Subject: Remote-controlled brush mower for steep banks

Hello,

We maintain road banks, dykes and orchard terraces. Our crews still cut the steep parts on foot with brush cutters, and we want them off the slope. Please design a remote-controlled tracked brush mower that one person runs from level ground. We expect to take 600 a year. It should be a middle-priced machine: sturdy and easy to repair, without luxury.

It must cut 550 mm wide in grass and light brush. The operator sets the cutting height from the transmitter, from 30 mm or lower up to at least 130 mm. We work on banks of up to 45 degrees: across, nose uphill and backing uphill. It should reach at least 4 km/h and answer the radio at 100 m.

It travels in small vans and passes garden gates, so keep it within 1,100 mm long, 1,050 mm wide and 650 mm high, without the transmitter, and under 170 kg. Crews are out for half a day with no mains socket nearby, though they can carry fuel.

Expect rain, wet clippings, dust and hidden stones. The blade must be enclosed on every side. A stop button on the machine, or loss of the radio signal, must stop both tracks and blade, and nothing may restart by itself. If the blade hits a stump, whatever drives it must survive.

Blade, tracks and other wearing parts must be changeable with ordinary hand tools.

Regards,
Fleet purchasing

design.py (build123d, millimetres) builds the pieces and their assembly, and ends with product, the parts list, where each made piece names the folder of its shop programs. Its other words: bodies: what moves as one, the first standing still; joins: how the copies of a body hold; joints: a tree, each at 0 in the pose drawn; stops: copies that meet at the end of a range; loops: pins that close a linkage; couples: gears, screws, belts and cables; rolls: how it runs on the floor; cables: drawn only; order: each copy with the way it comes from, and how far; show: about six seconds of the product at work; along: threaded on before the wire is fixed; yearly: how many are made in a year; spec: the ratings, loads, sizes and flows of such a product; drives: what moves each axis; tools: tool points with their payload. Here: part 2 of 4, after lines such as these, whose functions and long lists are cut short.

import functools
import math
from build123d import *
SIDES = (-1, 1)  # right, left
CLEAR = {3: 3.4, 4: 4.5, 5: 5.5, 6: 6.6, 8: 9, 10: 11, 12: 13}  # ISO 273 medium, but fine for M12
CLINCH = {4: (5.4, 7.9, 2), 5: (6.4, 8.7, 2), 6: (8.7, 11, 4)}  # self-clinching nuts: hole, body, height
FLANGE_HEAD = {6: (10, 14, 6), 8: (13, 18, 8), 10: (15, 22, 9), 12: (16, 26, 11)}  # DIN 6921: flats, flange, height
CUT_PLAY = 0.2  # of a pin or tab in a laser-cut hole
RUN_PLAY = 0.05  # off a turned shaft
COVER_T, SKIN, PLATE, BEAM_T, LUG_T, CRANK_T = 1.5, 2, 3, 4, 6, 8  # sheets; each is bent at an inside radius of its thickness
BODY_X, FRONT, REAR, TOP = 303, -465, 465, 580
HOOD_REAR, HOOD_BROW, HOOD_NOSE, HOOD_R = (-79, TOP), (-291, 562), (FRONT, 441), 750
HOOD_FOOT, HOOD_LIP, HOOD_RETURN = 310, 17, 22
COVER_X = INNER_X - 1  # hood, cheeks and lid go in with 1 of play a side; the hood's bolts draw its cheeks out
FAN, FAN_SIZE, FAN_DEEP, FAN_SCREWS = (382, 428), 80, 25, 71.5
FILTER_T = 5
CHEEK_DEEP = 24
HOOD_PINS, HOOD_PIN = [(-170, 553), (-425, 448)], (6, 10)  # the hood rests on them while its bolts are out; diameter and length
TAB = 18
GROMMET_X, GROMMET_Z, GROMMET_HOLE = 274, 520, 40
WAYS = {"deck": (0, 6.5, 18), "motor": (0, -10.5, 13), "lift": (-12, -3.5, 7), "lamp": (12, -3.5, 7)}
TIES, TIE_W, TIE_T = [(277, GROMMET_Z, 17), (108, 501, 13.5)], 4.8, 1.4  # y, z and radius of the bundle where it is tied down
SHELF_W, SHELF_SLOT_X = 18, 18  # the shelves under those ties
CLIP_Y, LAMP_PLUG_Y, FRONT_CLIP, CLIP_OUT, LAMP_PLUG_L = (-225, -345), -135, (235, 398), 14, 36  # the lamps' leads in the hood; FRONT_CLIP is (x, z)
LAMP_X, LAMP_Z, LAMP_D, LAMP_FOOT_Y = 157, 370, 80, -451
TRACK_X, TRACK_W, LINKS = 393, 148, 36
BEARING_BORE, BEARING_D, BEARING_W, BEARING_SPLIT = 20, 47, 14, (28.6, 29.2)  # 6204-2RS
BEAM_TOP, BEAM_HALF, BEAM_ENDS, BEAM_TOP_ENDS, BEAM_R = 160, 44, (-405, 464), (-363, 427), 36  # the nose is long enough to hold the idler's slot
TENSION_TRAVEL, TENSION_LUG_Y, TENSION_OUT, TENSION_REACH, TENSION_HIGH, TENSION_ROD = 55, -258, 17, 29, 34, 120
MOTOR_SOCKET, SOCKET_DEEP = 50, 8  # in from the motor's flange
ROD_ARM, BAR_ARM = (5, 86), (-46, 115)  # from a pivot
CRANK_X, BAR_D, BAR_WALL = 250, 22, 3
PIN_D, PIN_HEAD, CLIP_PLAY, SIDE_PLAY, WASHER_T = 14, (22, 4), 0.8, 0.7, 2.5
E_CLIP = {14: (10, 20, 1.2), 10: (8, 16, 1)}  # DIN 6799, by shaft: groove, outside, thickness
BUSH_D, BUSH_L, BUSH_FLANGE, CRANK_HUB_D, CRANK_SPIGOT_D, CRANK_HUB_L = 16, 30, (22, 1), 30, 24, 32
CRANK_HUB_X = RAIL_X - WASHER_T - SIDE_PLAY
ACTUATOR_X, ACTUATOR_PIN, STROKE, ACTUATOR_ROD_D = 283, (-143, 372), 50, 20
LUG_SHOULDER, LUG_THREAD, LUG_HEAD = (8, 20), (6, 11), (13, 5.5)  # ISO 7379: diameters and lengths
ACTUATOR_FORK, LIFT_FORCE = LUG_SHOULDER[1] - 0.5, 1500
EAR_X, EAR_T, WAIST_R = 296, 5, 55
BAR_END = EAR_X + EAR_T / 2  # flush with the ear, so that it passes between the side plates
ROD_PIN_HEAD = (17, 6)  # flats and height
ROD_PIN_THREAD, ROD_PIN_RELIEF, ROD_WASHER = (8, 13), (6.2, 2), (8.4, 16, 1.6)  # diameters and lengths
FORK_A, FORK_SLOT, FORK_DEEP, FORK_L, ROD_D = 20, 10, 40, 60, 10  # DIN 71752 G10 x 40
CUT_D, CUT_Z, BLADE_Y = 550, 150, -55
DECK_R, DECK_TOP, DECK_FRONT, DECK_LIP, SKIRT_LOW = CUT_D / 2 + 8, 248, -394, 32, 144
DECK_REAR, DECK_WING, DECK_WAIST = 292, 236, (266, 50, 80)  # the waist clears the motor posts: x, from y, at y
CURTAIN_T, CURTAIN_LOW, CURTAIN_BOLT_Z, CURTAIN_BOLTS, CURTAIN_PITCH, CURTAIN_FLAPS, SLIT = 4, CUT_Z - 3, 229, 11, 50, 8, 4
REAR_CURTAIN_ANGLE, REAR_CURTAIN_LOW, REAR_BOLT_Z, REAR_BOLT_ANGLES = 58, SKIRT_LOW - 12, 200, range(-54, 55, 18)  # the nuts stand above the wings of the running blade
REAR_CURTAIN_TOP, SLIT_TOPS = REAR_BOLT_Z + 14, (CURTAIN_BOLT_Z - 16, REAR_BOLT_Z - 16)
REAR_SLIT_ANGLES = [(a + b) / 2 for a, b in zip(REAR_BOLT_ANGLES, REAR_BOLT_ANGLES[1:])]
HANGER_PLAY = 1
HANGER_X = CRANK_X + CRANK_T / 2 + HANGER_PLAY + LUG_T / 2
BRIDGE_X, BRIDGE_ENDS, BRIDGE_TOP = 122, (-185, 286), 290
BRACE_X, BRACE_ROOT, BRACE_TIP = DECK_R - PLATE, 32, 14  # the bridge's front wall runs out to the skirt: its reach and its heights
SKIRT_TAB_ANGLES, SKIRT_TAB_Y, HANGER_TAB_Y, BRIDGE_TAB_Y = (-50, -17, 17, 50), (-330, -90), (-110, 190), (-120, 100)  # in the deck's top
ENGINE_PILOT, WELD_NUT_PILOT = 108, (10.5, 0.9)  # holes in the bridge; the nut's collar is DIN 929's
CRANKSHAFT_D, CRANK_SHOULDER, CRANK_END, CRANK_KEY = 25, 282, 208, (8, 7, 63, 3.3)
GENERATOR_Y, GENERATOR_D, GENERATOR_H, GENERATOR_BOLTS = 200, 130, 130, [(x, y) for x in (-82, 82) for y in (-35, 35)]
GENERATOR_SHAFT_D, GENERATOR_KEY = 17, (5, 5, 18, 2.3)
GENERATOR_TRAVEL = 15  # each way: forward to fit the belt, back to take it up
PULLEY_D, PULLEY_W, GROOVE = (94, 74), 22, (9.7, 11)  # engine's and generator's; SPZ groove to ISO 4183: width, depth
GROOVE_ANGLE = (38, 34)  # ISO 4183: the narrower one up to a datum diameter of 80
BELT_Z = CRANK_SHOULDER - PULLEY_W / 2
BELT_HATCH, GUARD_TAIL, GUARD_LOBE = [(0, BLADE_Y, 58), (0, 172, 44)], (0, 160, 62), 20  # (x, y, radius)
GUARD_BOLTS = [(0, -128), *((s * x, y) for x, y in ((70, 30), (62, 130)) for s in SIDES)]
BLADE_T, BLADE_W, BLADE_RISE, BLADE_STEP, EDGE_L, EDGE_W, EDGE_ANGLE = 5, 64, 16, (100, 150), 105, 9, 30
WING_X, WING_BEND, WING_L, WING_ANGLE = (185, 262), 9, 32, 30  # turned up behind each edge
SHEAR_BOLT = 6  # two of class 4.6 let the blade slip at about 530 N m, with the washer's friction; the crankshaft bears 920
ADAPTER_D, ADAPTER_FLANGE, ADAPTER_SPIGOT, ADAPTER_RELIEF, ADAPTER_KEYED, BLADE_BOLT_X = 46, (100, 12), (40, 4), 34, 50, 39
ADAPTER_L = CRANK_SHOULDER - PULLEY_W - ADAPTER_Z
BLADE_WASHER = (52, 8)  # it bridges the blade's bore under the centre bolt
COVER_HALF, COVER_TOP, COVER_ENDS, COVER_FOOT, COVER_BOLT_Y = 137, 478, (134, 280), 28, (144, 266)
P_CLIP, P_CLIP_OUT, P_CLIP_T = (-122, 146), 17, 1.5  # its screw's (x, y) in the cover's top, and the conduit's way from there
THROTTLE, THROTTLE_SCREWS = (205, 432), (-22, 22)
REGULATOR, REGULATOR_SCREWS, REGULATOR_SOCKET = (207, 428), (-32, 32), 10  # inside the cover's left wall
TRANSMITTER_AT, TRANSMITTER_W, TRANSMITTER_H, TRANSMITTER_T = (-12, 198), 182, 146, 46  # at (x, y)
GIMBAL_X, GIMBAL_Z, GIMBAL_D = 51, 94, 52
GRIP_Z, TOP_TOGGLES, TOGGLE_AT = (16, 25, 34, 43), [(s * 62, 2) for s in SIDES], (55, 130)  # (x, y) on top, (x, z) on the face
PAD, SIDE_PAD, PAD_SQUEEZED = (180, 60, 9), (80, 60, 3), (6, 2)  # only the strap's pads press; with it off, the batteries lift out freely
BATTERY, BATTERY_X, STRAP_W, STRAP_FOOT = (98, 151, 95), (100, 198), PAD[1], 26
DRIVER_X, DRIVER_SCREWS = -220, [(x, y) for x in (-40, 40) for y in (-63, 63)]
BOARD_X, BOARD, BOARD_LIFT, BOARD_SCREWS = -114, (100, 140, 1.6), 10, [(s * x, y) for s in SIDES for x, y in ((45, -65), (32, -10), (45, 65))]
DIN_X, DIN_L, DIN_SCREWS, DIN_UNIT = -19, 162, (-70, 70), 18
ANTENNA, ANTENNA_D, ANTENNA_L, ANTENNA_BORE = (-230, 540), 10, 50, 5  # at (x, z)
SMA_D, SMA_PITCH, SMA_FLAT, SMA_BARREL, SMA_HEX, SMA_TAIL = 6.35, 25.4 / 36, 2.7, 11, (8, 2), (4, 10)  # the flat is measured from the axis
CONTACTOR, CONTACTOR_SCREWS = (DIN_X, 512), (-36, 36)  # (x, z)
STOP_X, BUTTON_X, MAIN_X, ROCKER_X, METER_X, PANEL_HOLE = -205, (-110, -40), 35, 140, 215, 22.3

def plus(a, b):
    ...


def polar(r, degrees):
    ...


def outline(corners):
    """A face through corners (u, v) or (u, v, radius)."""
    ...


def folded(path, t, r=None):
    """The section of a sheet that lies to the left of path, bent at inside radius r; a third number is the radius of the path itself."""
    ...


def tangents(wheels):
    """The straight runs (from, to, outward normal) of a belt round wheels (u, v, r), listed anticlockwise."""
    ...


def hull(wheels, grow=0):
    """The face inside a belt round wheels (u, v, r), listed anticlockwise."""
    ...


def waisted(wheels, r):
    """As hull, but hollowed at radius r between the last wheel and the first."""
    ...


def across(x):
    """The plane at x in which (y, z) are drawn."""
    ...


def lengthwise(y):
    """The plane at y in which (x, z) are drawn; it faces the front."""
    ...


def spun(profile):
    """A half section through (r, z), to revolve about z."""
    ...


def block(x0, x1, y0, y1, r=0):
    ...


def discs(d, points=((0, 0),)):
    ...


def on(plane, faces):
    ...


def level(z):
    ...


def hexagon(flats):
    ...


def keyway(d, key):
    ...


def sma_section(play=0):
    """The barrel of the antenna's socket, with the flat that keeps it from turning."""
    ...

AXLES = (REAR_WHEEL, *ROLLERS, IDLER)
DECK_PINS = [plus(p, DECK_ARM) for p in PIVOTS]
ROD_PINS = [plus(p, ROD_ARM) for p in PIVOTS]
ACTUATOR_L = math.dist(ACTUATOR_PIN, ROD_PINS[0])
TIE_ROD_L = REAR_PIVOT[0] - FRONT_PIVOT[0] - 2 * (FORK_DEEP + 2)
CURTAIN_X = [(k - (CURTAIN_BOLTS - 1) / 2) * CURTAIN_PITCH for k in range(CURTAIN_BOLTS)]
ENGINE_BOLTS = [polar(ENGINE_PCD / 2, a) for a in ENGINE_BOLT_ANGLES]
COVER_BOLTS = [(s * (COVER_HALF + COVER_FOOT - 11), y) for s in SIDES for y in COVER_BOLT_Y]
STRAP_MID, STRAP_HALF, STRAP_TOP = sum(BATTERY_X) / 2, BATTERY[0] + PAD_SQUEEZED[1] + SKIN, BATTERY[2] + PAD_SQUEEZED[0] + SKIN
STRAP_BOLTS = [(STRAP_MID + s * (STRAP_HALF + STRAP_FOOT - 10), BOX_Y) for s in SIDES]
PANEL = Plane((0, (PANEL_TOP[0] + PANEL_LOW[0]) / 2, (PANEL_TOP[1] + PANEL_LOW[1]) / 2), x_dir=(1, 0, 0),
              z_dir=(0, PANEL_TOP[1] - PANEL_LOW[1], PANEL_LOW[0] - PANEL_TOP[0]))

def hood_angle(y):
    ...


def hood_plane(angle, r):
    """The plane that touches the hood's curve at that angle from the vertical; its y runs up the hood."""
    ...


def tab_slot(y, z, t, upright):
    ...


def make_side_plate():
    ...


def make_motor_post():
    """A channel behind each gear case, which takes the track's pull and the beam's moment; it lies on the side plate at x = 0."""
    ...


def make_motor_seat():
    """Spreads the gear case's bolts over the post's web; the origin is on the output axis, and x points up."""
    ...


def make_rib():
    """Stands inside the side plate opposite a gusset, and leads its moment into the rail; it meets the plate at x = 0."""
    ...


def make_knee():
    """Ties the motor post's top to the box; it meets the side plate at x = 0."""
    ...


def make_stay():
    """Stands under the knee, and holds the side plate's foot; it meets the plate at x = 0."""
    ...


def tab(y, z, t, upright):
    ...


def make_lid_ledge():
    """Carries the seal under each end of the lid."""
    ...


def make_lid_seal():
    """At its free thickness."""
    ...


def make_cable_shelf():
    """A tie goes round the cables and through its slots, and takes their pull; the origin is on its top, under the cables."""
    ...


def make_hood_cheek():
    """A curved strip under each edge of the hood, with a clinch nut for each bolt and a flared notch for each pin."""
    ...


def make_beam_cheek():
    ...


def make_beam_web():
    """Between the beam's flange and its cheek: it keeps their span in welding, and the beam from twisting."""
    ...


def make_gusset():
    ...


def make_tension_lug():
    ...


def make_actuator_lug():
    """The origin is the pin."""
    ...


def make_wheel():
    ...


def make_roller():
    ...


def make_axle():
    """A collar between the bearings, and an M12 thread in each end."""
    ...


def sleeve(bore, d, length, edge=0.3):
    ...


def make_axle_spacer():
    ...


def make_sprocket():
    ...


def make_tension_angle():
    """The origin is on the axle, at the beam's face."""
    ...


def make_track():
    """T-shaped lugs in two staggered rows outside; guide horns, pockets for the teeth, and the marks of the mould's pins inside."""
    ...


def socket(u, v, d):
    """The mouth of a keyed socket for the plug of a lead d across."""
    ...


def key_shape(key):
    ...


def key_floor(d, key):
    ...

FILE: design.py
def make_crank_ear():
    """Carries the outer end of the actuator's rod pin; the origin is the pivot."""
    with BuildPart() as ear:
        extrude(across(-EAR_T / 2) * waisted([(*BAR_ARM, 16), (-22, 56, 5), (8, 62, 5), (*ROD_ARM, 12)], WAIST_R), EAR_T)
        extrude(on(across(-EAR_T / 2), [*discs(BAR_D + CUT_PLAY, [BAR_ARM]), *discs(ROD_D + CUT_PLAY, [ROD_ARM])]), EAR_T, mode=Mode.SUBTRACT)
    return ear.part


def make_cross_tube():
    with BuildPart() as tube:
        with BuildSketch(across(-BAR_END)):
            Circle(BAR_D / 2)
            Circle(BAR_D / 2 - BAR_WALL, mode=Mode.SUBTRACT)
        extrude(amount=2 * BAR_END)
    return tube.part


def make_crank_hub():
    """z = 0 is the end that bears on the rail's washer."""
    a, b, c, step = BUSH_D / 2, CRANK_SPIGOT_D / 2, CRANK_HUB_D / 2, CRANK_HUB_X - CRANK_X - CRANK_T / 2
    with BuildPart() as hub:
        revolve(spun([(a, 0.5), (a + 0.5, 0), (c - 0.5, 0), (c, 0.5), (c, step), (b, step), (b, CRANK_HUB_L - 0.5), (b - 0.5, CRANK_HUB_L),
                      (a + 0.5, CRANK_HUB_L), (a, CRANK_HUB_L - 0.5)]), Axis.Z)
    return hub.part


PIVOT_GRIP = BODY_X - CRANK_HUB_X + CRANK_HUB_L + CLIP_PLAY
DECK_GRIP = CRANK_T + HANGER_PLAY + LUG_T + BUSH_FLANGE[1] + CLIP_PLAY
FORK_GRIP = FORK_A + CLIP_PLAY
FORK_PIN_HEAD, PIN_TIP = (16, 3), 4


def headed_pin(d, head, grip):
    """The head's underside lies at z = 0; the groove for an E-clip begins grip below it."""
    r, (groove, _, clip) = (d - RUN_PLAY) / 2, E_CLIP[d]
    far = grip + clip + 0.05
    with BuildPart() as pin:
        revolve(spun([(0, head[1]), (head[0] / 2 - 1, head[1]), (head[0] / 2, head[1] - 1), (head[0] / 2, 0), (r, 0), (r, -grip), (groove / 2, -grip),
                      (groove / 2, -far), (r, -far), (r, 1 - far - PIN_TIP), (r - 1, -far - PIN_TIP), (0, -far - PIN_TIP)]), Axis.Z)
    return pin.part


def make_pivot_pin():
    return headed_pin(PIN_D, PIN_HEAD, PIVOT_GRIP)


def make_deck_pin():
    return headed_pin(PIN_D, PIN_HEAD, DECK_GRIP)


def make_fork_pin():
    return headed_pin(ROD_D, FORK_PIN_HEAD, FORK_GRIP)


ROD_SPACER_D, ROD_SPACER_L = 16, ACTUATOR_X - ACTUATOR_ROD_D / 2 - CRANK_X - FORK_A / 2 - 1
ROD_PIN_L = EAR_X + EAR_T / 2 - CRANK_X + FORK_A / 2 + 1


def make_rod_pin():
    """A shoulder bolt through ear, actuator rod, fork and crank; its nut draws up on the shoulder, and leaves them free."""
    r, (d, length), (neck, wide) = (ROD_D - RUN_PLAY) / 2, ROD_PIN_THREAD, ROD_PIN_RELIEF
    tip = -ROD_PIN_L - length
    with BuildPart() as pin:
        revolve(spun([(0, 0), (r, 0), (r, -ROD_PIN_L), (neck / 2, -ROD_PIN_L), (neck / 2, -ROD_PIN_L - wide), (d / 2, -ROD_PIN_L - wide),
                      (d / 2, tip + 1), (d / 2 - 1, tip), (0, tip)]), Axis.Z)
        extrude(hexagon(ROD_PIN_HEAD[0]), ROD_PIN_HEAD[1])
    return pin.part


def make_rod_spacer():
    return sleeve(ROD_D + CUT_PLAY, ROD_SPACER_D, ROD_SPACER_L)


def make_fork_head():
    """The pin lies along x at the origin; the thread points along +y."""
    half = FORK_A / 2
    with BuildPart() as fork:
        extrude(across(-half) * outline([(-12, -half, 6), (FORK_L - 12, -half), (FORK_L - 12, half), (-12, half, 6)]), FORK_A)
        extrude(on(lengthwise(FORK_L), discs(18)), 12)
        extrude(across(-FORK_SLOT / 2) * block(-13, FORK_DEEP, -half, half), FORK_SLOT, mode=Mode.SUBTRACT)
        extrude(on(across(-half), discs(ROD_D + RUN_PLAY)), FORK_A, mode=Mode.SUBTRACT)
        extrude(on(lengthwise(FORK_L), discs(ROD_D)), FORK_L - FORK_DEEP, mode=Mode.SUBTRACT)
    return fork.part


ACTUATOR_TUBE, ACTUATOR_MOTOR = 133, 42  # the tube's end from the rear pin; the motor's height above the rod


def make_actuator_body():
    """The rear pin lies along y at the origin, the rod runs along z, and x points up to the motor."""
    gear_case = [(-3, 0, 19), (ACTUATOR_MOTOR, 0, 20)]
    seam = hull(gear_case, 1) - hull(gear_case, -0.6)
    with BuildPart() as body:
        extrude(level(11) * hull(gear_case), 24)
        chamfer(body.edges().group_by(Axis.Z)[0], 2)
        extrude(across(ACTUATOR_MOTOR + 20 - SOCKET_DEEP) * socket(0, 23, WAYS["lift"][2]), 2 * SOCKET_DEEP, mode=Mode.SUBTRACT)
        extrude(level(35) * block(-18, 18, -15, 15, 6), ACTUATOR_TUBE - 35)
        extrude(level(35) * block(-19, 19, -16.5, 16.5, 4), 9)  # the tube's foot
        extrude(level(ACTUATOR_TUBE - 3) * block(-19, 19, -16, 16, 7), 3)  # wiper cap
        extrude(level(22) * seam, 1, mode=Mode.SUBTRACT)  # the gear cover's seam
        extrude(on(level(44), [block(x - 2, x + 2, y - 1.5, y + 1.5) for x in (-7, 7) for y in (-15, 15)]), ACTUATOR_TUBE - 50, mode=Mode.SUBTRACT)
        extrude(on(level(35), discs(39, [(ACTUATOR_MOTOR, 0)])), 74)
        extrude(on(level(35), discs(40, [(ACTUATOR_MOTOR, 0)])), 6)  # the motor's collar
        extrude(on(level(109), discs(12, [(ACTUATOR_MOTOR, 0)])), 3)
        extrude(lengthwise(ACTUATOR_FORK / 2) * outline([(-9, 12), (-9, -8, 7), (9, -8, 7), (9, 12)]), ACTUATOR_FORK)
        extrude(lengthwise(LUG_T / 2 + 0.2) * block(-10, 10, -9, 11), LUG_T + 0.4, mode=Mode.SUBTRACT)
        extrude(on(Plane.XZ, discs(LUG_SHOULDER[0] + CUT_PLAY)), ACTUATOR_FORK, both=True, mode=Mode.SUBTRACT)
        extrude(on(level(ACTUATOR_TUBE), discs(ACTUATOR_ROD_D + 0.1)), -40 - STROKE, mode=Mode.SUBTRACT)
    return body.part


def make_actuator_rod():
    with BuildPart() as rod:
        extrude(on(level(ACTUATOR_TUBE - 40), discs(ACTUATOR_ROD_D)), ACTUATOR_L + 11 - ACTUATOR_TUBE + 40)
        chamfer(rod.edges().group_by(Axis.Z)[-1], 1.5)
        extrude(on(Plane.XZ, discs(ROD_D + CUT_PLAY, [(0, ACTUATOR_L)])), ACTUATOR_ROD_D, both=True, mode=Mode.SUBTRACT)
    return rod.part


# ---------------------------------------------------------------- Deck

def skirt_tabs(play):
    """In plan, about the blade's axis."""
    a, b, r = (TAB + play) / 2, PLATE / 2 + play + 0.2, DECK_R - PLATE / 2
    round_the_rear = [Rot(0, 0, angle) * block(-a, a, r - b, r + b) for angle in SKIRT_TAB_ANGLES]
    return round_the_rear + [block(s * r - b, s * r + b, y - BLADE_Y - a, y - BLADE_Y + a) for s in SIDES for y in SKIRT_TAB_Y]


def make_deck_top():
    bend = 2 * PLATE
    waist, start, end = DECK_WAIST
    edge = [(DECK_R, DECK_FRONT + bend + 1), (DECK_R, start, 20), (waist, end, 20), (waist, DECK_WING, 20), (COVER_HALF + COVER_FOOT + 10, DECK_REAR, 20)]
    plan = [(s * x, y, *r) for s in SIDES for x, y, *r in edge[::s]]
    holes = [hull(BELT_HATCH), *discs(24, [plus((0, BLADE_Y), p) for p in ENGINE_BOLTS]), *discs(CLINCH[6][0], COVER_BOLTS + GUARD_BOLTS)]
    holes += [Pos(0, BLADE_Y) * slot for slot in skirt_tabs(CUT_PLAY)]
    holes += [tab_slot(s * x, y, t, True) for x, t, ys in ((HANGER_X, LUG_T, HANGER_TAB_Y), (BRIDGE_X - PLATE / 2, PLATE, BRIDGE_TAB_Y)) for s in SIDES for y in ys]
    with BuildPart() as deck:
        extrude(level(DECK_TOP - PLATE) * outline(plan), PLATE)
        extrude(across(-DECK_R) * folded([(DECK_FRONT + bend + 1, DECK_TOP), (DECK_FRONT, DECK_TOP), (DECK_FRONT, DECK_TOP - DECK_LIP)], PLATE), 2 * DECK_R)
        extrude(on(level(DECK_TOP - PLATE), holes), PLATE, mode=Mode.SUBTRACT)
        extrude(on(lengthwise(DECK_FRONT + PLATE), discs(CLEAR[6], [(x, CURTAIN_BOLT_Z) for x in CURTAIN_X])), PLATE, mode=Mode.SUBTRACT)
    return deck.part


def make_belt_guard():
    """Shuts the hatch through which the belt is changed, and the holes to the engine's bolts."""
    left, right, front = ((*plus((0, BLADE_Y), p), GUARD_LOBE) for p in ENGINE_BOLTS)
    with BuildPart() as guard:
        extrude(hull([front, left, GUARD_TAIL, right]), COVER_T)
        extrude([*discs(ADAPTER_D + 6, [(0, BLADE_Y)]), *discs(CLEAR[6], GUARD_BOLTS)], COVER_T, mode=Mode.SUBTRACT)
    return guard.part


def radial(angle, r, z):
    """The plane that touches a circle round the blade's axis, at that angle from straight behind it."""
    x, y = polar(1, 90 + angle)
    return Plane((r * x, r * y, z), x_dir=(-y, x, 0), z_dir=(x, y, 0))


def make_deck_skirt():
    """Open at the front only: steel all round the sides and rear, and the clippings are mulched and fall out below. The origin is on the blade's axis."""
    front, top = DECK_FRONT + PLATE - BLADE_Y, DECK_TOP - PLATE
    between_tabs = block(-2 * DECK_R, 2 * DECK_R, -2 * DECK_R, 2 * DECK_R) - skirt_tabs(0)
    with BuildPart() as skirt:
        with BuildSketch(level(SKIRT_LOW)):
            for r, mode in ((DECK_R, Mode.ADD), (DECK_R - PLATE, Mode.SUBTRACT)):
                add(outline([(r, front), (r, r, r), (-r, r, r), (-r, front)]), mode=mode)
        extrude(amount=DECK_TOP - SKIRT_LOW)
        extrude(level(top) * between_tabs, PLATE, mode=Mode.SUBTRACT)
        extrude(across(-DECK_R) * outline([(front, top - 4), (front + 4, top), (front, top)]), 2 * DECK_R, mode=Mode.SUBTRACT)
        extrude([radial(a, DECK_R + 1, REAR_BOLT_Z) * discs(CLEAR[6])[0] for a in REAR_BOLT_ANGLES], -6, mode=Mode.SUBTRACT)
    return skirt.part

def make_hanger():
    """A web along each side of the deck, with a bushed eye for each crank."""
    (front, z), (rear, _) = DECK_PINS
    web = DECK_TOP + 20
    with BuildPart() as hanger:
        extrude(across(-LUG_T / 2) * outline([(front - 45, DECK_TOP), (rear + 18, DECK_TOP),
                                              (rear + 18, z + 18, 17), (rear - 12, z + 18, 17), (rear - 45, web, 20),
                                              (front + 45, web, 20), (front + 12, z + 18, 17), (front - 14, z + 18, 17)]), LUG_T)
        extrude([across(-LUG_T / 2) * tab(y, DECK_TOP - PLATE / 2, PLATE, False) for y in HANGER_TAB_Y], LUG_T)
        extrude(on(across(-LUG_T / 2), discs(BUSH_D, DECK_PINS)), LUG_T, mode=Mode.SUBTRACT)
    return hanger.part


def make_engine_bridge():
    """Carries engine and generator, and encloses their belt; its front wall braces the deck's top from side to side."""
    (front, rear), relief = BRIDGE_ENDS, 2 * PLATE + 2
    brace = [(BRACE_X, DECK_TOP), (BRACE_X, DECK_TOP + BRACE_TIP, 5),
             (BRIDGE_X - relief, DECK_TOP + BRACE_ROOT, PLATE), (BRIDGE_X - relief, BRIDGE_TOP - 2 * PLATE)]
    holes = [*discs(ENGINE_PILOT, [(0, BLADE_Y)]), *discs(PULLEY_D[1] + 20, [(0, GENERATOR_Y)]),
             *discs(CLEAR[8], [plus((0, BLADE_Y), p) for p in ENGINE_BOLTS]),
             *discs(WELD_NUT_PILOT[0], [plus((0, GENERATOR_Y), p) for p in GENERATOR_BOLTS])]
    with BuildPart() as bridge:
        sides = folded([(BRIDGE_X, DECK_TOP), (BRIDGE_X, BRIDGE_TOP), (-BRIDGE_X, BRIDGE_TOP), (-BRIDGE_X, DECK_TOP)], PLATE)
        extrude(lengthwise(rear - relief) * sides, rear - front - 2 * relief)
        extrude(across(relief - BRIDGE_X) * folded([(rear, DECK_TOP), (rear, BRIDGE_TOP), (front, BRIDGE_TOP), (front, DECK_TOP)], PLATE),
                2 * (BRIDGE_X - relief))
        extrude(lengthwise(front + PLATE) * outline([(s * x, z, *r) for s in SIDES for x, z, *r in brace[::s]]), PLATE)
        extrude([level(DECK_TOP - PLATE) * tab(s * (BRIDGE_X - PLATE / 2), y, PLATE, True) for s in SIDES for y in BRIDGE_TAB_Y], PLATE)
        extrude(on(level(BRIDGE_TOP - PLATE), holes), PLATE, mode=Mode.SUBTRACT)
    return bridge.part


def make_generator_cover():
    foot, toe = DECK_TOP + COVER_T, COVER_HALF + COVER_FOOT
    path = [(toe, foot), (COVER_HALF, foot), (COVER_HALF, COVER_TOP), (-COVER_HALF, COVER_TOP), (-COVER_HALF, foot), (-toe, foot)]
    slots = [hull([(y, 310, 4), (y, 375, 4)]) for y in range(COVER_ENDS[0] + 19, COVER_ENDS[1] - 10, 18)]
    with BuildPart() as cover:
        extrude(lengthwise(COVER_ENDS[1]) * folded(path, COVER_T), COVER_ENDS[1] - COVER_ENDS[0])
        extrude(on(Plane.YZ, slots), COVER_HALF, both=True, mode=Mode.SUBTRACT)
        extrude(on(level(DECK_TOP), discs(CLEAR[6], COVER_BOLTS)), COVER_T, mode=Mode.SUBTRACT)
        extrude(on(across(-COVER_HALF), discs(CLEAR[5], [plus(THROTTLE, (y, 0)) for y in THROTTLE_SCREWS])), COVER_T, mode=Mode.SUBTRACT)
        extrude(on(across(COVER_HALF - COVER_T), discs(CLEAR[5], [plus(REGULATOR, (0, z)) for z in REGULATOR_SCREWS])), COVER_T, mode=Mode.SUBTRACT)
        extrude(on(level(COVER_TOP), discs(CLEAR[5], [P_CLIP])), -COVER_T, mode=Mode.SUBTRACT)
    return cover.part


def make_front_curtain():
    top, flap = DECK_TOP - PLATE, 2 * DECK_R / CURTAIN_FLAPS
    # The slits are wider than a knife cut
    slits = [hull([(k * flap - DECK_R, z, SLIT / 2) for z in (CURTAIN_LOW - 5, SLIT_TOPS[0])]) for k in range(1, CURTAIN_FLAPS)]
    with BuildPart() as curtain:
        extrude(Plane.XZ * block(-DECK_R, DECK_R, CURTAIN_LOW, top), CURTAIN_T)
        extrude(on(Plane.XZ, slits + discs(CLEAR[6], [(x, CURTAIN_BOLT_Z) for x in CURTAIN_X])), CURTAIN_T, mode=Mode.SUBTRACT)
    return curtain.part


def make_rear_curtain():
    """Lies on the outside of the skirt, and shuts the gap under it; the origin is on the blade's axis."""
    slit = hull([(0, z, SLIT / 2) for z in (REAR_CURTAIN_LOW - 5, SLIT_TOPS[1])])
    with BuildPart() as curtain:
        section = Rot(0, 0, 90 - REAR_CURTAIN_ANGLE) * (Plane.XZ * block(DECK_R, DECK_R + CURTAIN_T, REAR_CURTAIN_LOW, REAR_CURTAIN_TOP))
        revolve(section, Axis.Z, 2 * REAR_CURTAIN_ANGLE)
        extrude([radial(a, DECK_R - 1, REAR_BOLT_Z) * discs(CLEAR[6])[0] for a in REAR_BOLT_ANGLES], CURTAIN_T + 2, mode=Mode.SUBTRACT)
        extrude([radial(a, DECK_R - 1, 0) * slit for a in REAR_SLIT_ANGLES], CURTAIN_T + 2, mode=Mode.SUBTRACT)
    return curtain.part


def groove_half(depth, angle):
    return GROOVE[0] / 2 - depth * math.tan(math.radians(angle / 2))


def pulley(d, angle, bore, key):
    r, a, end = d / 2, bore / 2, PULLEY_W / 2
    half = [(a, end - 0.5), (a + 0.5, end), (r - 0.5, end), (r, end - 0.5), (r, GROOVE[0] / 2), (r - GROOVE[1], groove_half(GROOVE[1], angle))]
    with BuildPart() as wheel:
        revolve(spun(half + [(u, -z) for u, z in half[::-1]]), Axis.Z)
        extrude(keyway(bore, key), end, both=True, mode=Mode.SUBTRACT)
    return wheel.part


def make_engine_pulley():
    return pulley(PULLEY_D[0], GROOVE_ANGLE[0], CRANKSHAFT_D, CRANK_KEY)


def make_generator_pulley():
    return pulley(PULLEY_D[1], GROOVE_ANGLE[1], GENERATOR_SHAFT_D, GENERATOR_KEY)


def make_belt():
    wheels, deep = [(0, BLADE_Y, PULLEY_D[0] / 2), (0, GENERATOR_Y, PULLEY_D[1] / 2)], 8
    start, back, inside = tangents(wheels)[0], GROOVE[0] / 2, groove_half(deep, GROOVE_ANGLE[0])
    with BuildPart() as belt:
        section = outline([(0, -back), (0, back), (-deep, inside), (-deep, -inside)])
        sweep(Plane(start[0], x_dir=start[2], z_dir=start[2].cross(Vector(0, 0, 1))) * section, hull(wheels).outer_wire())
    return belt.part


def make_blade_adapter():
    """z = 0 is the face that the blade lies on."""
    a, b, c, (spigot, deep), (flange, thick) = CRANKSHAFT_D / 2, ADAPTER_RELIEF / 2, ADAPTER_D / 2, ADAPTER_SPIGOT, ADAPTER_FLANGE
    keyed = ADAPTER_L - ADAPTER_KEYED
    with BuildPart() as adapter:
        revolve(spun([(b, -deep), (spigot / 2 - 0.5, -deep), (spigot / 2, 0.5 - deep), (spigot / 2, 0),
                      (flange / 2 - 0.5, 0), (flange / 2, 0.5), (flange / 2, thick - 0.5),
                      (flange / 2 - 0.5, thick), (c, thick, 4), (c, ADAPTER_L - 1), (c - 1, ADAPTER_L),
                      (a + 0.5, ADAPTER_L), (a, ADAPTER_L - 0.5), (a, keyed), (b, keyed)]), Axis.Z)
        extrude(level(keyed) * keyway(CRANKSHAFT_D, CRANK_KEY), ADAPTER_KEYED, mode=Mode.SUBTRACT)
        extrude(discs(SHEAR_BOLT, [(s * BLADE_BOLT_X, 0) for s in SIDES]), thick, mode=Mode.SUBTRACT)
    return adapter.part


BLADE_TIP = round(math.sqrt((CUT_D / 2) ** 2 - (BLADE_W / 2 + EDGE_W) ** 2), 1)
EDGE_LAND = 0.5


def make_blade():
    """Stepped down to its two edges, which lie at z = 0, with a wing behind each that lifts the grass; it turns clockwise, seen from above."""
    half, (near, far), edge = BLADE_W / 2, BLADE_STEP, BLADE_W / 2 + EDGE_W
    path = [(-BLADE_TIP, 0), (-far, 0), (-near, BLADE_RISE), (near, BLADE_RISE), (far, 0), (BLADE_TIP, 0)]
    plan = [(BLADE_TIP - EDGE_L - EDGE_W, -half, 5), (BLADE_TIP - EDGE_L, -edge), (BLADE_TIP, -edge), (BLADE_TIP, half, 5)]
    bevel = across(far + 5) * outline([(-edge, EDGE_LAND), (-edge + BLADE_T / math.tan(math.radians(EDGE_ANGLE)), EDGE_LAND + BLADE_T),
                                       (-edge, EDGE_LAND + BLADE_T)])
    root = (half + WING_BEND, 0)
    wing = across(WING_X[0]) * folded([(0, 0), root, plus(root, polar(WING_L, WING_ANGLE))], BLADE_T, 3 * BLADE_T)
    with BuildPart() as blade:
        extrude(lengthwise(edge) * folded(path, BLADE_T, 3 * BLADE_T), 2 * edge)
        extrude(outline(plan + [(-x, -y, *r) for x, y, *r in plan]), BLADE_RISE + BLADE_T, mode=Mode.INTERSECT)
        extrude([wing, Rot(0, 0, 180) * wing], WING_X[1] - WING_X[0])
        extrude([bevel, Rot(0, 0, 180) * bevel], BLADE_TIP - far, mode=Mode.SUBTRACT)
        extrude([*discs(ADAPTER_SPIGOT[0] + CUT_PLAY), *discs(CLEAR[SHEAR_BOLT], [(s * BLADE_BOLT_X, 0) for s in SIDES])],
                BLADE_RISE + BLADE_T, mode=Mode.SUBTRACT)
    return blade.part


def make_blade_washer():
    with BuildPart() as disc:
        extrude(discs(BLADE_WASHER[0]), BLADE_WASHER[1])
        extrude(discs(CLEAR[10]), BLADE_WASHER[1], mode=Mode.SUBTRACT)
    return disc.part


# ---------------------------------------------------------------- Engine and generator
# The origin is on the shaft

ENGINE_SOCKET = (155, -20, 90)  # (x, y, z)


def make_crankcase():
    with BuildPart() as case:
        extrude(discs(190), 14)
        extrude(discs(ENGINE_PILOT - 2 * CUT_PLAY), -PLATE)
        extrude(discs(30, ENGINE_BOLTS), 24)
        revolve(spun([(0, 14), (88, 14), (92, 50), (95, 50), (95, 58), (90, 58), (86, 150), (0, 150)]), Axis.Z)
        extrude(lengthwise(-70) * block(-40, 40, 45, 125, 18), 150)  # cylinder and head
        extrude([lengthwise(y) * block(-56, 56, 30, 140, 20) for y in range(-104, -205, -11)], 3)  # fins
        extrude(lengthwise(-220) * block(-38, 38, 50, 120, 14), 24)  # valve cover
        extrude(lengthwise(-160) * block(-95, 95, 70, 100, 10), 34)  # carburettor and exhaust ports
        extrude(on(level(45), discs(58, [(112, -20)])), 105)  # starter
        extrude(across(120) * block(-36, -4, ENGINE_SOCKET[2] - 16, ENGINE_SOCKET[2] + 16, 5), ENGINE_SOCKET[0] - 120)  # its solenoid
        extrude(across(ENGINE_SOCKET[0]) * socket(*ENGINE_SOCKET[1:], WAYS["deck"][2]), -SOCKET_DEEP, mode=Mode.SUBTRACT)
        extrude(on(level(20), discs(26, [(-92, 40)])), 85)  # oil filler
        extrude(discs(32.2), 60, both=True, mode=Mode.SUBTRACT)
        extrude(discs(8, ENGINE_BOLTS), 24, mode=Mode.SUBTRACT)
    return case.part


def make_engine_shroud():
    sections = [(150, 140, 100, -165), (185, 140, 100, -165), (212, 126, 84, -150), (226, 104, 58, -120)]  # z, radius, radius (drawn at 0.7 of this) and y of the nose
    with BuildPart() as shroud:
        loft([level(z) * hull([(0, 20, r), (0, y, nose * 0.7)]) for z, r, nose, y in sections], ruled=True)
        extrude(level(150) * block(70, 150, 70, 170, 20), 80, mode=Mode.SUBTRACT)
    return shroud.part


def make_recoil_starter():
    slots = [hull([(*polar(r, a), w) for r, w in ((42, 2.5), (72, 5))]) for a in range(0, 360, 15)]
    with BuildPart() as starter:
        revolve(spun([(0, 226), (96, 226), (86, 246, 10), (0, 248)]), Axis.Z)
        extrude(on(level(240), slots), 10, mode=Mode.SUBTRACT)
        grip = Plane((-112, 112, 250), x_dir=(1, 0.55, 0), z_dir=(-0.55, 1, 0.45))
        extrude(grip * outline([(-48, -8, 7), (48, -8, 7), (48, 8, 7), (-48, 8, 7)]), 16)
        loft([grip * block(-18, 18, -7, 7, 5), grip.offset(-34) * block(-8, 8, -6, 6, 5)])
        extrude(level(226) * hull([(-55, 45, 14), (-95, 82, 12)]), 16)
    return starter.part


def make_fuel_tank():
    with BuildPart() as tank:
        extrude(level(90) * block(72, 172, 72, 152, 20), 85)
        fillet(tank.edges().group_by(Axis.Z)[-1], 10)
        extrude(level(100) * block(55, 85, 72, 100, 5), 50)
        extrude(level(175) * outline([(*plus((128, 116), polar(29 - k % 2 * 3, 15 * k)),) for k in range(24)]), 18)  # filler cap
    return tank.part


def make_air_filter():
    with BuildPart() as box:
        extrude(level(15) * block(-165, -95, -245, -95, 12), 112)
        fillet(box.edges().group_by(Axis.Z)[-1], 10)
        extrude(on(level(127), discs(34, [(-130, -165)])), 14)
    return box.part


def make_muffler():
    with BuildPart() as muffler:
        extrude(across(95) * block(-240, -90, 25, 135, 25), 62)
        fillet(muffler.edges().group_by(Axis.X)[-1], 12)
        extrude(on(across(157), [hull([(y, 55, 3), (y, 105, 3)]) for y in range(-210, -110, 15)]), -3, mode=Mode.SUBTRACT)
    return muffler.part


CRANK_KEY_Z = CRANK_SHOULDER - 4 - CRANK_KEY[2] / 2


def make_crankshaft():
    shoulder, end, r = CRANK_SHOULDER - BRIDGE_TOP, CRANK_END - BRIDGE_TOP + 6, CRANKSHAFT_D / 2 - 0.01
    with BuildPart() as shaft:
        revolve(spun([(0, 59.8), (16, 59.8), (16, shoulder), (r, shoulder), (r, end + 1), (r - 1, end), (5, end), (5, end + 32), (0, end + 32)]), Axis.Z)
        extrude(Pos(key_floor(CRANKSHAFT_D, CRANK_KEY), 0, CRANK_KEY_Z - BRIDGE_TOP) * key_shape(CRANK_KEY), 10, mode=Mode.SUBTRACT)
    return shaft.part


def make_generator():
    r, foot = GENERATOR_D / 2, GENERATOR_BOLTS[-1][1] + GENERATOR_TRAVEL + 12
    slots = [hull([(x, y + s * GENERATOR_TRAVEL, CLEAR[8] / 2) for s in SIDES]) for x, y in GENERATOR_BOLTS]  # to tension the belt
    with BuildPart() as generator:
        extrude(block(-96, 96, -foot, foot, 14), 10)
        revolve(spun([(0, 0), (r, 0), (r, GENERATOR_H, 10), (0, GENERATOR_H)]), Axis.Z)
        extrude([level(25) * (Rot(0, 0, a) * block(r - 4, r + 1, -2, 2)) for a in range(0, 360, 15)], 85, mode=Mode.SUBTRACT)
        extrude(slots, 10, mode=Mode.SUBTRACT)
        extrude(discs(24.2), 20, mode=Mode.SUBTRACT)
        extrude(on(level(20), discs(61)), 60, mode=Mode.SUBTRACT)  # the stator's bore
    return generator.part


def make_generator_shaft():
    shoulder, r = CRANK_SHOULDER - BRIDGE_TOP, GENERATOR_SHAFT_D / 2 - 0.01
    end = shoulder - PULLEY_W + 1
    with BuildPart() as shaft:
        revolve(spun([(0, 79.8), (30, 79.8), (30, 20.2), (12, 20.2), (12, shoulder), (r, shoulder), (r, end + 0.5),
                      (r - 0.5, end), (3, end), (3, end + 18), (0, end + 18)]), Axis.Z)
        extrude(Pos(key_floor(GENERATOR_SHAFT_D, GENERATOR_KEY), 0, BELT_Z - BRIDGE_TOP) * key_shape(GENERATOR_KEY), 10, mode=Mode.SUBTRACT)
    return shaft.part


def make_throttle_body():
    """The origin is on the lever's axis, at the mounting face; x points up."""
    with BuildPart() as body:
        extrude(hull([(0, 0, 40), (-20, -38, 14)]), 34)
        fillet(body.edges().group_by(Axis.Z)[-1], 5)
        extrude(level(15.9) * outline([(-12, -14), (50, -46), (50, 46), (-12, 14)]), 4.2, mode=Mode.SUBTRACT)
        extrude(on(level(8), discs(10.1)), 20, mode=Mode.SUBTRACT)
        extrude(discs(5, [(0, y) for y in THROTTLE_SCREWS]), 12, mode=Mode.SUBTRACT)
    return body.part


def make_throttle_lever():
    with BuildPart() as lever:
        extrude(level(16) * hull([(0, 0, 9), (70, 0, 5)]), 4)
        extrude(on(level(8.1), discs(10)), 19.8)
        loft([across(62) * block(-5, 5, 12, 24, 3), across(90) * block(-6, 6, 6, 30, 3)])
        extrude(level(-10) * block(86, 102, -8, 8, 6), 52)
    return lever.part


# ---------------------------------------------------------------- Electrics

def make_lamp_housing():
    """The origin is on the hood's face; z points forward and y up."""
    r, foot = LAMP_D / 2, HOOD_FOOT + COVER_T - LAMP_Z
    with BuildPart() as housing:
        revolve(spun([(0, -46), (14, -46, 8), (26, -24), (r, -16, 4), (r, 3), (r - 3, 3), (r - 3, -1), (r - 1.5, -1), (r - 1.5, -4), (0, -4)]), Axis.Z)
        extrude(level(FRONT - LAMP_FOOT_Y - 7) * block(-9, 9, foot, -24), 14)
        extrude(on(lengthwise(foot), discs(6, [(0, FRONT - LAMP_FOOT_Y)])), -14, mode=Mode.SUBTRACT)
    return housing.part


def make_lamp_lens():
    r = LAMP_D / 2 - 3
    cup = spun([(0, 1), (3, 1), (10.5, 8), (0, 8)])
    with BuildPart() as lens:
        revolve(spun([(0, -4), (r + 1.5, -4), (r + 1.5, -1), (r, -1), (r, 8, 3), (0, 8)]), Axis.Z)
        for p in [(0, 0), *(polar(23, 60 * k) for k in range(6))]:
            revolve(Pos(*p) * cup, Axis((*p, 0), (0, 0, 1)), mode=Mode.SUBTRACT)
    return lens.part


def make_fan():
    half, corners = FAN_SIZE / 2, [(a * FAN_SCREWS / 2, b * FAN_SCREWS / 2) for a in SIDES for b in SIDES]
    with BuildPart() as fan:
        extrude(block(-half, half, -half, half, 4), FAN_DEEP)
        extrude([*discs(FAN_SIZE - 4), *discs(CLEAR[4], corners)], FAN_DEEP, mode=Mode.SUBTRACT)
        extrude(on(level(3), discs(32)), FAN_DEEP - 3)
        extrude([level(FAN_DEEP - 3) * (Rot(0, 0, 45 + 90 * k) * block(10, half - 1, -1.5, 1.5)) for k in range(4)], 3)
        extrude([Rot(0, 0, 360 * k / 7) * (across(13) * outline([(-8, 4), (-6, 4), (8, 19), (6, 19)])) for k in range(7)], 22)
    return fan.part


def make_fan_filter():
    """The frame of a fine mesh between rosette and fan; the mesh itself isn't drawn."""
    half, corners = FAN_SIZE / 2, [(a * FAN_SCREWS / 2, b * FAN_SCREWS / 2) for a in SIDES for b in SIDES]
    with BuildPart() as frame:
        extrude(block(-half, half, -half, half, 4), FILTER_T)
        extrude([*discs(FAN_SIZE - 4), *discs(CLEAR[4], corners)], FILTER_T, mode=Mode.SUBTRACT)
        extrude([Rot(0, 0, a) * block(1 - half, half - 1, -1, 1) for a in (0, 60, 120)], 2)
    return frame.part


BATTERY_POSTS = [(x, -62) for x in (-30, 30)]  # plus, minus


def make_battery():
    w, length, h = BATTERY
    with BuildPart() as battery:
        extrude(block(-w / 2, w / 2, -length / 2, length / 2, 4), h)
        extrude(on(level(h), discs(12, BATTERY_POSTS)), 6)
    return battery.part


def foam_pad(length, wide, t):
    with BuildPart() as pad:
        extrude(block(-length / 2, length / 2, -wide / 2, wide / 2), t)
    return pad.part


def make_battery_pad():
    return foam_pad(*PAD)


def make_side_pad():
    return foam_pad(*SIDE_PAD)


def make_battery_strap():
    toe, top = STRAP_HALF + STRAP_FOOT, STRAP_TOP
    with BuildPart() as strap:
        extrude(lengthwise(STRAP_W / 2) * folded([(toe, SKIN), (STRAP_HALF, SKIN), (STRAP_HALF, top), (-STRAP_HALF, top), (-STRAP_HALF, SKIN), (-toe, SKIN)],
                                                 SKIN), STRAP_W)
        extrude(discs(CLEAR[6], [(x - STRAP_MID, 0) for x, _ in STRAP_BOLTS]), SKIN, mode=Mode.SUBTRACT)
    return strap.part


DRIVER_H, DRIVER_POSTS = 44, [(x, y) for y in (-42, 0, 42) for x in (-14, 14)]


def make_motor_driver():
    with BuildPart() as driver:
        extrude(block(-47, 47, -70, 70, 4), 4)
        extrude(block(-47, 47, -55, 55, 3), DRIVER_H - 6)
        extrude([level(12) * block(x - 1.5, x + 1.5, -55, 55) for x in (-42, -35, -28, 28, 35, 42)], DRIVER_H, mode=Mode.SUBTRACT)
        extrude(on(level(DRIVER_H - 6), discs(13, DRIVER_POSTS)), 6)
        extrude(discs(CLEAR[4], DRIVER_SCREWS), 4, mode=Mode.SUBTRACT)
    return driver.part


def make_control_board():
    w, length, t = BOARD
    with BuildPart() as board:
        extrude(block(-w / 2, w / 2, -length / 2, length / 2), t)
        extrude(discs(3.2, BOARD_SCREWS), t, mode=Mode.SUBTRACT)
    return board.part


def make_din_rail():
    """EN 60715 top-hat rail, 35 x 7.5."""
    half = [(12.5, 1), (12.5, 7.5), (17.5, 7.5), (17.5, 6.5), (13.5, 6.5), (13.5, 0)]
    with BuildPart() as top_hat:
        extrude(lengthwise(DIN_L / 2) * outline(half + [(-x, z) for x, z in half[::-1]]), DIN_L)
        extrude(discs(CLEAR[4], [(0, y) for y in DIN_SCREWS]), 1, mode=Mode.SUBTRACT)
    return top_hat.part


def rail_device(units, shoulder, high):
    """A device that clips on the top-hat rail, with a terminal on each shoulder."""
    width = units * DIN_UNIT
    half = [(17.5, 7.5), (17.5, 6.5), (17, 6.5), (18, 3), (39, 3), (39, shoulder), (22, shoulder), (22, high)]
    with BuildPart() as device:
        extrude(lengthwise(width / 2) * outline(half + [(-x, z) for x, z in half[::-1]]), width)
        extrude(level(high) * block(-2, 10, 3 - width / 2, width / 2 - 3), 6)
    return device.part


CONTACTOR_POSTS, CONTACTOR_LOW, CONTACTOR_DEEP = [(-13, 25), (13, 25)], 34, 50  # (x, out from the wall), and how far down they end


def make_contactor():
    """The origin is on the wall, between its screws; y points up."""
    with BuildPart() as contactor:
        extrude(block(-44, 44, -14, 14, 5), 3)
        extrude(block(-26, 26, 8 - CONTACTOR_LOW, 26, 5), CONTACTOR_DEEP)
        extrude(on(lengthwise(-CONTACTOR_LOW), discs(14, CONTACTOR_POSTS)), -8)
        extrude(discs(CLEAR[5], [(x, 0) for x in CONTACTOR_SCREWS]), 3, mode=Mode.SUBTRACT)
    return contactor.part


def make_regulator():
    with BuildPart() as regulator:
        extrude(block(-40, 40, -35, 35, 5), 6)
        extrude(block(-24, 24, -35, 35, 3), 28)
        extrude([level(16) * block(-24, 24, y - 2, y + 2) for y in range(-24, 25, 8)], 12, mode=Mode.SUBTRACT)
        extrude(level(16) * block(-5, 24, -15, 15), 12)
        extrude(level(28) * socket(REGULATOR_SOCKET, 0, WAYS["deck"][2]), -SOCKET_DEEP, mode=Mode.SUBTRACT)
        extrude(discs(5, [(x, 0) for x in REGULATOR_SCREWS]), 6, mode=Mode.SUBTRACT)
    return regulator.part


def make_receiver():
    with BuildPart() as receiver:
        extrude(block(-13, 13, -23, 23, 3), 15)
    return receiver.part


def make_antenna_socket():
    """The origin is on the wall's inner face; z points out of the box."""
    with BuildPart() as jack:
        extrude(sma_section(), SMA_BARREL)
        chamfer(jack.edges().group_by(Axis.Z)[-1], 0.4)
        extrude(hexagon(SMA_HEX[0]), -SMA_HEX[1])
        extrude(discs(SMA_TAIL[0]), -SMA_TAIL[1])  # the lead's crimp sleeve
    return jack.part


def make_antenna():
    """A quarter-wave stub with the wall as its ground plane; z = 0 seats on the socket's end."""
    r, tip = ANTENNA_D / 2, ANTENNA_L - ANTENNA_BORE
    with BuildPart() as stub:
        revolve(spun([(0, 0), (SMA_D / 2, 0), (SMA_D / 2, -ANTENNA_BORE), (r, -ANTENNA_BORE), (r, ANTENNA_BORE), (r - 1, tip, 3), (0, tip)]), Axis.Z)
    return stub.part


def cable_tie(r):
    """Round a bundle of that radius, and under its shelf; the origin is the bundle's middle, and y points up."""
    x, low = SHELF_SLOT_X - TIE_T / 2, -r - PLATE
    loop = [(0, 0, r), (1 - x, 1 - r, 1), (1 - x, low + 1, 1), (x - 1, low + 1, 1), (x - 1, 1 - r, 1)]
    with BuildPart() as tie:
        extrude([hull(loop, TIE_T), block(-4, 4, 0, r + 6, 1)], TIE_W / 2, both=True)
        extrude(hull(loop), TIE_W / 2, both=True, mode=Mode.SUBTRACT)
    return tie.part


def clip_foot():
    """Stuck on at z = 0; what it holds runs along y."""
    with BuildPart() as foot:
        extrude(block(-7, 7, -8, 8, 2), 1.5)
        extrude(block(-2, 2, -4, 4), CLIP_OUT - 4)
    return foot.part


def make_lead_clip():
    d = WAYS["lamp"][2]
    with BuildPart() as clip:
        add(clip_foot())
        extrude(on(Plane.XZ, discs(d + 3, [(0, CLIP_OUT)])), 4, both=True)
        extrude(on(Plane.XZ, discs(d, [(0, CLIP_OUT)])), 4, both=True, mode=Mode.SUBTRACT)
    return clip.part


def make_lamp_plug():
    """Parts the lamp's lead, so that the hood comes off."""
    with BuildPart() as plug:
        add(clip_foot())
        extrude(Plane.XZ * block(-7, 7, CLIP_OUT - 5, CLIP_OUT + 6, 3), LAMP_PLUG_L / 2, both=True)
        extrude(level(CLIP_OUT + 6) * block(-3, 3, -8, 8), 2)  # latch
    return plug.part


def make_p_clip():
    """The origin is its screw's hole, on the face that it hangs from."""
    d = WAYS["deck"][2]
    centre = (P_CLIP_OUT, -d / 2 - P_CLIP_T)
    with BuildPart() as clip:
        extrude(on(Plane.XZ, [*discs(d + 2 * P_CLIP_T, [centre]), block(-7, P_CLIP_OUT, -2 * P_CLIP_T, 0)]), 7, both=True)
        extrude(on(Plane.XZ, discs(d, [centre])), 7, both=True, mode=Mode.SUBTRACT)
        extrude(discs(CLEAR[5]), -2 * P_CLIP_T, mode=Mode.SUBTRACT)
    return clip.part


def make_grommet():
    """A hole for each lead, which it shuts round."""
    b, c = GROMMET_HOLE / 2, GROMMET_HOLE / 2 + 3
    with BuildPart() as grommet:
        revolve(spun([(0, -3), (c, -3, 2), (c, 0), (b, 0), (b, SKIN), (c, SKIN), (c, SKIN + 3, 2), (0, SKIN + 3)]), Axis.Z)
        extrude([discs(d, [(x, z)])[0] for x, z, d in WAYS.values()], SKIN + 3, both=True, mode=Mode.SUBTRACT)
    return grommet.part


SWITCH_DEEP, GUARD_T = 40, 3


def round_switch(head):
    """A 22 mm panel switch; head is its half section above the panel."""
    with BuildPart() as switch:
        revolve(spun([(0, -SWITCH_DEEP), (10, -SWITCH_DEEP), (10, -16), (11, -16), *head]), Axis.Z)
    return switch.part


def make_stop_button():
    return round_switch([(11, GUARD_T), (15, GUARD_T), (15, 14), (10, 14), (10, 24), (19, 24), (19, 33, 4), (0, 36)])


def make_push_button():
    return round_switch([(11, 0), (12.5, 0), (12.5, 1), (10.5, 2.5), (8, 2.5), (8, 1.8), (0, 1.8)])


def make_main_switch():
    return round_switch([(11, 0), (15, 0), (15, 9), (13, 9), (13, 18, 2), (0, 18)])


def make_stop_guard():
    with BuildPart() as guard:
        revolve(spun([(PANEL_HOLE / 2, 0), (30, 0), (30, 40, 1), (27, 40, 1), (27, GUARD_T), (PANEL_HOLE / 2, GUARD_T)]), Axis.Z)
        extrude(Plane.YZ * outline([(-17, 16, 15), (17, 16, 15), (25, 50), (-25, 50)]), 35, both=True, mode=Mode.SUBTRACT)
    return guard.part


def snap_in(hole, bezel, deep):
    """A panel part with a bezel, and a barb on each end under the panel."""
    x, y = hole[0] / 2 - 0.1, hole[1] / 2 - 0.1
    with BuildPart() as part:
        extrude(block(-bezel[0] / 2, bezel[0] / 2, -bezel[1] / 2, bezel[1] / 2, 1), 2)
        extrude(block(-x, x, -y, y), -deep)
        extrude(across(-3) * outline([(-y - 0.6, -COVER_T), (y + 0.6, -COVER_T), (y, -7), (-y, -7)]), 6)
        extrude(level(2) * block(2 - x, x - 2, 2 - y, y - 2), 1)
    return part.part


def make_transmitter_case():
    """The origin is under its middle; it faces -y."""
    w, h, front = TRANSMITTER_W / 2, TRANSMITTER_H, -TRANSMITTER_T / 2
    shape = [(w - 10, 0, 14), (w, 50, 60), (w, h - 8, 26), (30, h + 2, 60)]
    face = outline(shape + [(-x, z, r) for x, z, r in shape[::-1]])
    seam = block(-2 * w, 2 * w, 20, h - 20) - Face(face.outer_wire().offset_2d(-0.8))
    with BuildPart() as case:
        extrude(Plane.XZ * face, TRANSMITTER_T / 2, both=True)
        fillet(case.edges().filter_by(Axis.Y, reverse=True), 8)
        extrude(across(-30) * outline([(-16, h - 6), (14, h - 6), (12, h + 20, 6), (-4, h + 20, 6)]), 60)  # aerial
        extrude(on(Plane.XZ, seam.faces()), 0.5, both=True, mode=Mode.SUBTRACT)  # between its two shells
        extrude(on(lengthwise(front), discs(GIMBAL_D + 8, [(s * GIMBAL_X, GIMBAL_Z) for s in SIDES])), 2)  # bezels
        extrude(on(lengthwise(front), discs(GIMBAL_D, [(s * GIMBAL_X, GIMBAL_Z) for s in SIDES])), 2, mode=Mode.SUBTRACT)
        extrude(on(level(h - 12), discs(12, TOP_TOGGLES)), 10)
        extrude(on(lengthwise(front), discs(GIMBAL_D, [(s * GIMBAL_X, GIMBAL_Z) for s in SIDES])), -16, mode=Mode.SUBTRACT)
        extrude(on(lengthwise(front), [block(-48, 48, 10, 52, 4), block(-16, 16, 88, 124, 5)]), -2, mode=Mode.SUBTRACT)
        extrude(lengthwise(front) * block(-11, 11, 68, 80, 3), 4)  # power switch
        extrude([lengthwise(front) * block(s * 54, s * 95, z, z + 2) for s in SIDES for z in GRIP_Z], -1.5, mode=Mode.SUBTRACT)  # grips
        extrude([across(w - 6) * block(-14, 14, z, z + 2) for z in GRIP_Z], 8, mode=Mode.SUBTRACT)
        extrude([across(6 - w) * block(-14, 14, z, z + 2) for z in GRIP_Z], -8, mode=Mode.SUBTRACT)
    return case.part


def make_gimbal():
    with BuildPart() as gimbal:
        revolve(spun([(0, -16), (GIMBAL_D / 2, -16), (GIMBAL_D / 2, -2), (22, -8), (12, -2, 8), (2.5, 0), (2.5, 12), (4.5, 12), (4.5, 24, 1), (0, 24)]), Axis.Z)
    return gimbal.part

def make_transmitter_screen():
    with BuildPart() as screen:
        extrude(block(-48, 48, -21, 21, 4), 2)
        extrude(on(level(2), discs(9, [(s * 39, z) for s in SIDES for z in (-12, 0, 12)])), 1.5)
        extrude(level(2) * block(-28, 28, -15, 17), -0.6, mode=Mode.SUBTRACT)
    return screen.part


def make_transmitter_plate():
    with BuildPart() as plate:
        extrude(block(-16, 16, -18, 18, 5), 2)
    return plate.part


def make_transmitter_inlay():
    """The dark plate under each toggle on the face."""
    with BuildPart() as inlay:
        extrude(block(-14, 14, -5, 5, 4), 0.6)
    return inlay.part


def make_transmitter_knob():
    with BuildPart() as knob:
        revolve(spun([(0, 0), (5.5, 0), (5, 11, 1), (0, 11)]), Axis.Z)
    return knob.part


def make_transmitter_toggle():
    with BuildPart() as toggle:
        revolve(spun([(0, 0), (4.5, 0), (4.5, 4), (1.2, 4), (2, 18, 1.5), (0, 18)]), Axis.Z)
    return toggle.part


def make_transmitter_handle():
    with BuildPart() as handle:
        with BuildLine() as wire:
            FilletPolyline((-42, 0, 0), (-42, 10, 0), (-42, 20, 28), (42, 20, 28), (42, 10, 0), (42, 0, 0), radius=6)
        sweep(Plane.XZ * discs(4, [(-42, 0)])[0], wire.wire())
    return handle.part


# ---------------------------------------------------------------- Standard parts

def shank(d, length):
    return [(0, -length), (d / 2 - 0.6, -length), (d / 2, 0.6 - length), (d / 2, 0)]


def flange_bolt(d, length):
    flats, flange, high = FLANGE_HEAD[d]
    with BuildPart() as bolt:
        revolve(spun([*shank(d, length), (flange / 2, 0), (flange / 2, d / 6), (flats / 2 - 1, d / 3), (0, d / 3)]), Axis.Z)
        extrude(hexagon(flats), high)
    return bolt.part


def hex_bolt(d, length, flats, high):
    with BuildPart() as bolt:
        revolve(spun([*shank(d, length), (0, 0)]), Axis.Z)
        extrude(hexagon(flats), high)
    return bolt.part


def dome_screw(d, length, head, high):
    with BuildPart() as screw:
        revolve(spun([*shank(d, length), (head / 2, 0), (head / 2, high * 0.3), (head / 4, high, high), (0, high)]), Axis.Z)
        extrude(level(high / 2) * hexagon(d * 0.55), high, mode=Mode.SUBTRACT)
    return screw.part


def shoulder_screw():
    (d, length), (thread_d, more), (head, high) = LUG_SHOULDER, LUG_THREAD, LUG_HEAD
    with BuildPart() as screw:
        revolve(spun([*[(r, z - length) for r, z in shank(thread_d, more)], (d / 2, -length), (d / 2, 0), (head / 2, 0), (head / 2, high, 1), (0, high)]), Axis.Z)
        extrude(level(high / 2) * hexagon(4), high, mode=Mode.SUBTRACT)
    return screw.part


def collared(bore, d, length, collar):
    """A bush or a pin from z = 0 up, which begins with a collar (diameter, height)."""
    a, b, c, high = bore / 2, d / 2, collar[0] / 2, collar[1]
    with BuildPart() as part:
        revolve(spun([(a, 0), (c, 0), (c, high), (b, high), (b, length - 0.4), (b - 0.4, length), (a, length)]), Axis.Z)
    return part.part


def make_weld_nut():
    pilot, high = WELD_NUT_PILOT
    with BuildPart() as part:
        add(nut(8, 14, 6.5))
        add(Pos(0, 0, -high) * ring(8, pilot - 0.1, high))
    return part.part


def nut(d, flats, high, collar=0):
    with BuildPart() as part:
        extrude(hexagon(flats), high)
        if collar:
            revolve(spun([(0, high), (flats * 0.47, high), (flats * 0.4, high + collar), (0, high + collar)]), Axis.Z)
        extrude(discs(d), high + collar, mode=Mode.SUBTRACT)
    return part.part


def ring(bore, d, high):
    with BuildPart() as part:
        revolve(spun([(bore / 2, 0), (d / 2, 0), (d / 2, high), (bore / 2, high)]), Axis.Z)
    return part.part


def clinch_nut(d):
    hole, body, high = CLINCH[d]
    with BuildPart() as part:
        revolve(spun([(d / 2, -0.9), (hole / 2, -0.9), (hole / 2, 0), (body / 2, 0), (body / 2, high), (d / 2, high)]), Axis.Z)
    return part.part


def e_clip(shaft):
    groove, outside, t = E_CLIP[shaft]
    with BuildPart() as clip:
        extrude(discs(outside), t)
        extrude([*discs(groove), block(0, outside, -0.44 * groove, 0.44 * groove)], t, mode=Mode.SUBTRACT)
    return clip.part


def threaded_rod(length):
    with BuildPart() as rod:
        revolve(spun([*shank(ROD_D, length), (0, 0)]), Axis.Z)
    return rod.part


# ---------------------------------------------------------------- Places

def out(s, x, p, way=1):
    """At (y, z) = p on side s, x from the middle; z points outward (way = -1: inward) and x up."""
    return Plane((s * x, *p), x_dir=(0, 0, 1), z_dir=(s * way, 0, 0)).location


def facing(x, y, z, way):
    """z points to the rear (way = 1) or the front (-1), and y up."""
    return Plane((x, y, z), x_dir=(-way, 0, 0), z_dir=(0, way, 0)).location


def down(x, y, z):
    return Location((x, y, z), (180, 0, 0))


def handed(s, x, y, z):
    """For a piece that is symmetric in z: its x points to side s."""
    return Location((x, y, z), (0, 90 - 90 * s, 0))


def actuator_place(s):
    along = Vector(0, *ROD_PINS[0]) - Vector(0, *ACTUATOR_PIN)
    return Plane((s * ACTUATOR_X, *ACTUATOR_PIN), x_dir=along.cross(Vector(1, 0, 0)), z_dir=along).location


def on_panel(x, z=0):
    return PANEL.location * Pos(x, 0, z)


def on_transmitter(x, z, y=0):
    return facing(TRANSMITTER_AT[0] + x, TRANSMITTER_AT[1] - TRANSMITTER_T / 2 + y, COVER_TOP + z, -1)


def on_cheek(s, y):
    """On the middle of a hood cheek's inner face; z points inward, and y along the hood."""
    at = hood_plane(hood_angle(y), HOOD_R - (COVER_T + CHEEK_DEEP) / 2)
    return Plane(at.origin + Vector(s * (COVER_X - PLATE), 0, 0), x_dir=at.z_dir * s, z_dir=(-s, 0, 0)).location


def on_nose(s):
    """Behind the hood's face; z points to the rear, and y across."""
    return facing(s * FRONT_CLIP[0], FRONT + COVER_T, FRONT_CLIP[1], 1) * Rot(0, 0, 90)


ENGINE = Pos(0, BLADE_Y, BRIDGE_TOP)
GENERATOR = Pos(0, GENERATOR_Y, BRIDGE_TOP)
BLADE_AXIS = Pos(0, BLADE_Y, 0)
BEAM_FACES = [(s, way, TRACK_X + way * BEAM_HALF) for s in SIDES for way in (1, -1)]  # side, outward or inward, x
WHEEL_ENDS = [(s, p, way) for s in SIDES for p in AXLES for way in (1, -1)]

if __name__ == "__main__":
    side_plate, beam_cheek, gusset, hood_cheek = make_side_plate(), make_beam_cheek(), make_gusset(), make_hood_cheek()
    motor_seat, rib, beam_web, lid_ledge, lid_seal = make_motor_seat(), make_rib(), make_beam_web(), make_lid_ledge(), make_lid_seal()
    cable_shelf, lead_clip, lamp_plug, fan_filter = make_cable_shelf(), make_lead_clip(), make_lamp_plug(), make_fan_filter()
    hood_pin, deck_bush = collared(0, *HOOD_PIN, (7.5, 0.8)), collared(PIN_D, BUSH_D, LUG_T + BUSH_FLANGE[1], BUSH_FLANGE)
    tension_lug, actuator_lug, motor_post, knee, stay = make_tension_lug(), make_actuator_lug(), make_motor_post(), make_knee(), make_stay()
    wheel, roller, axle, axle_spacer, sprocket, track = make_wheel(), make_roller(), make_axle(), make_axle_spacer(), make_sprocket(), make_track()
    inner_ring, outer_ring = ring(BEARING_BORE, BEARING_SPLIT[0], BEARING_W), ring(BEARING_SPLIT[1], BEARING_D, BEARING_W)
    tension_angle, tension_rod, tie_rod, fork_head = make_tension_angle(), threaded_rod(TENSION_ROD), threaded_rod(TIE_ROD_L), make_fork_head()
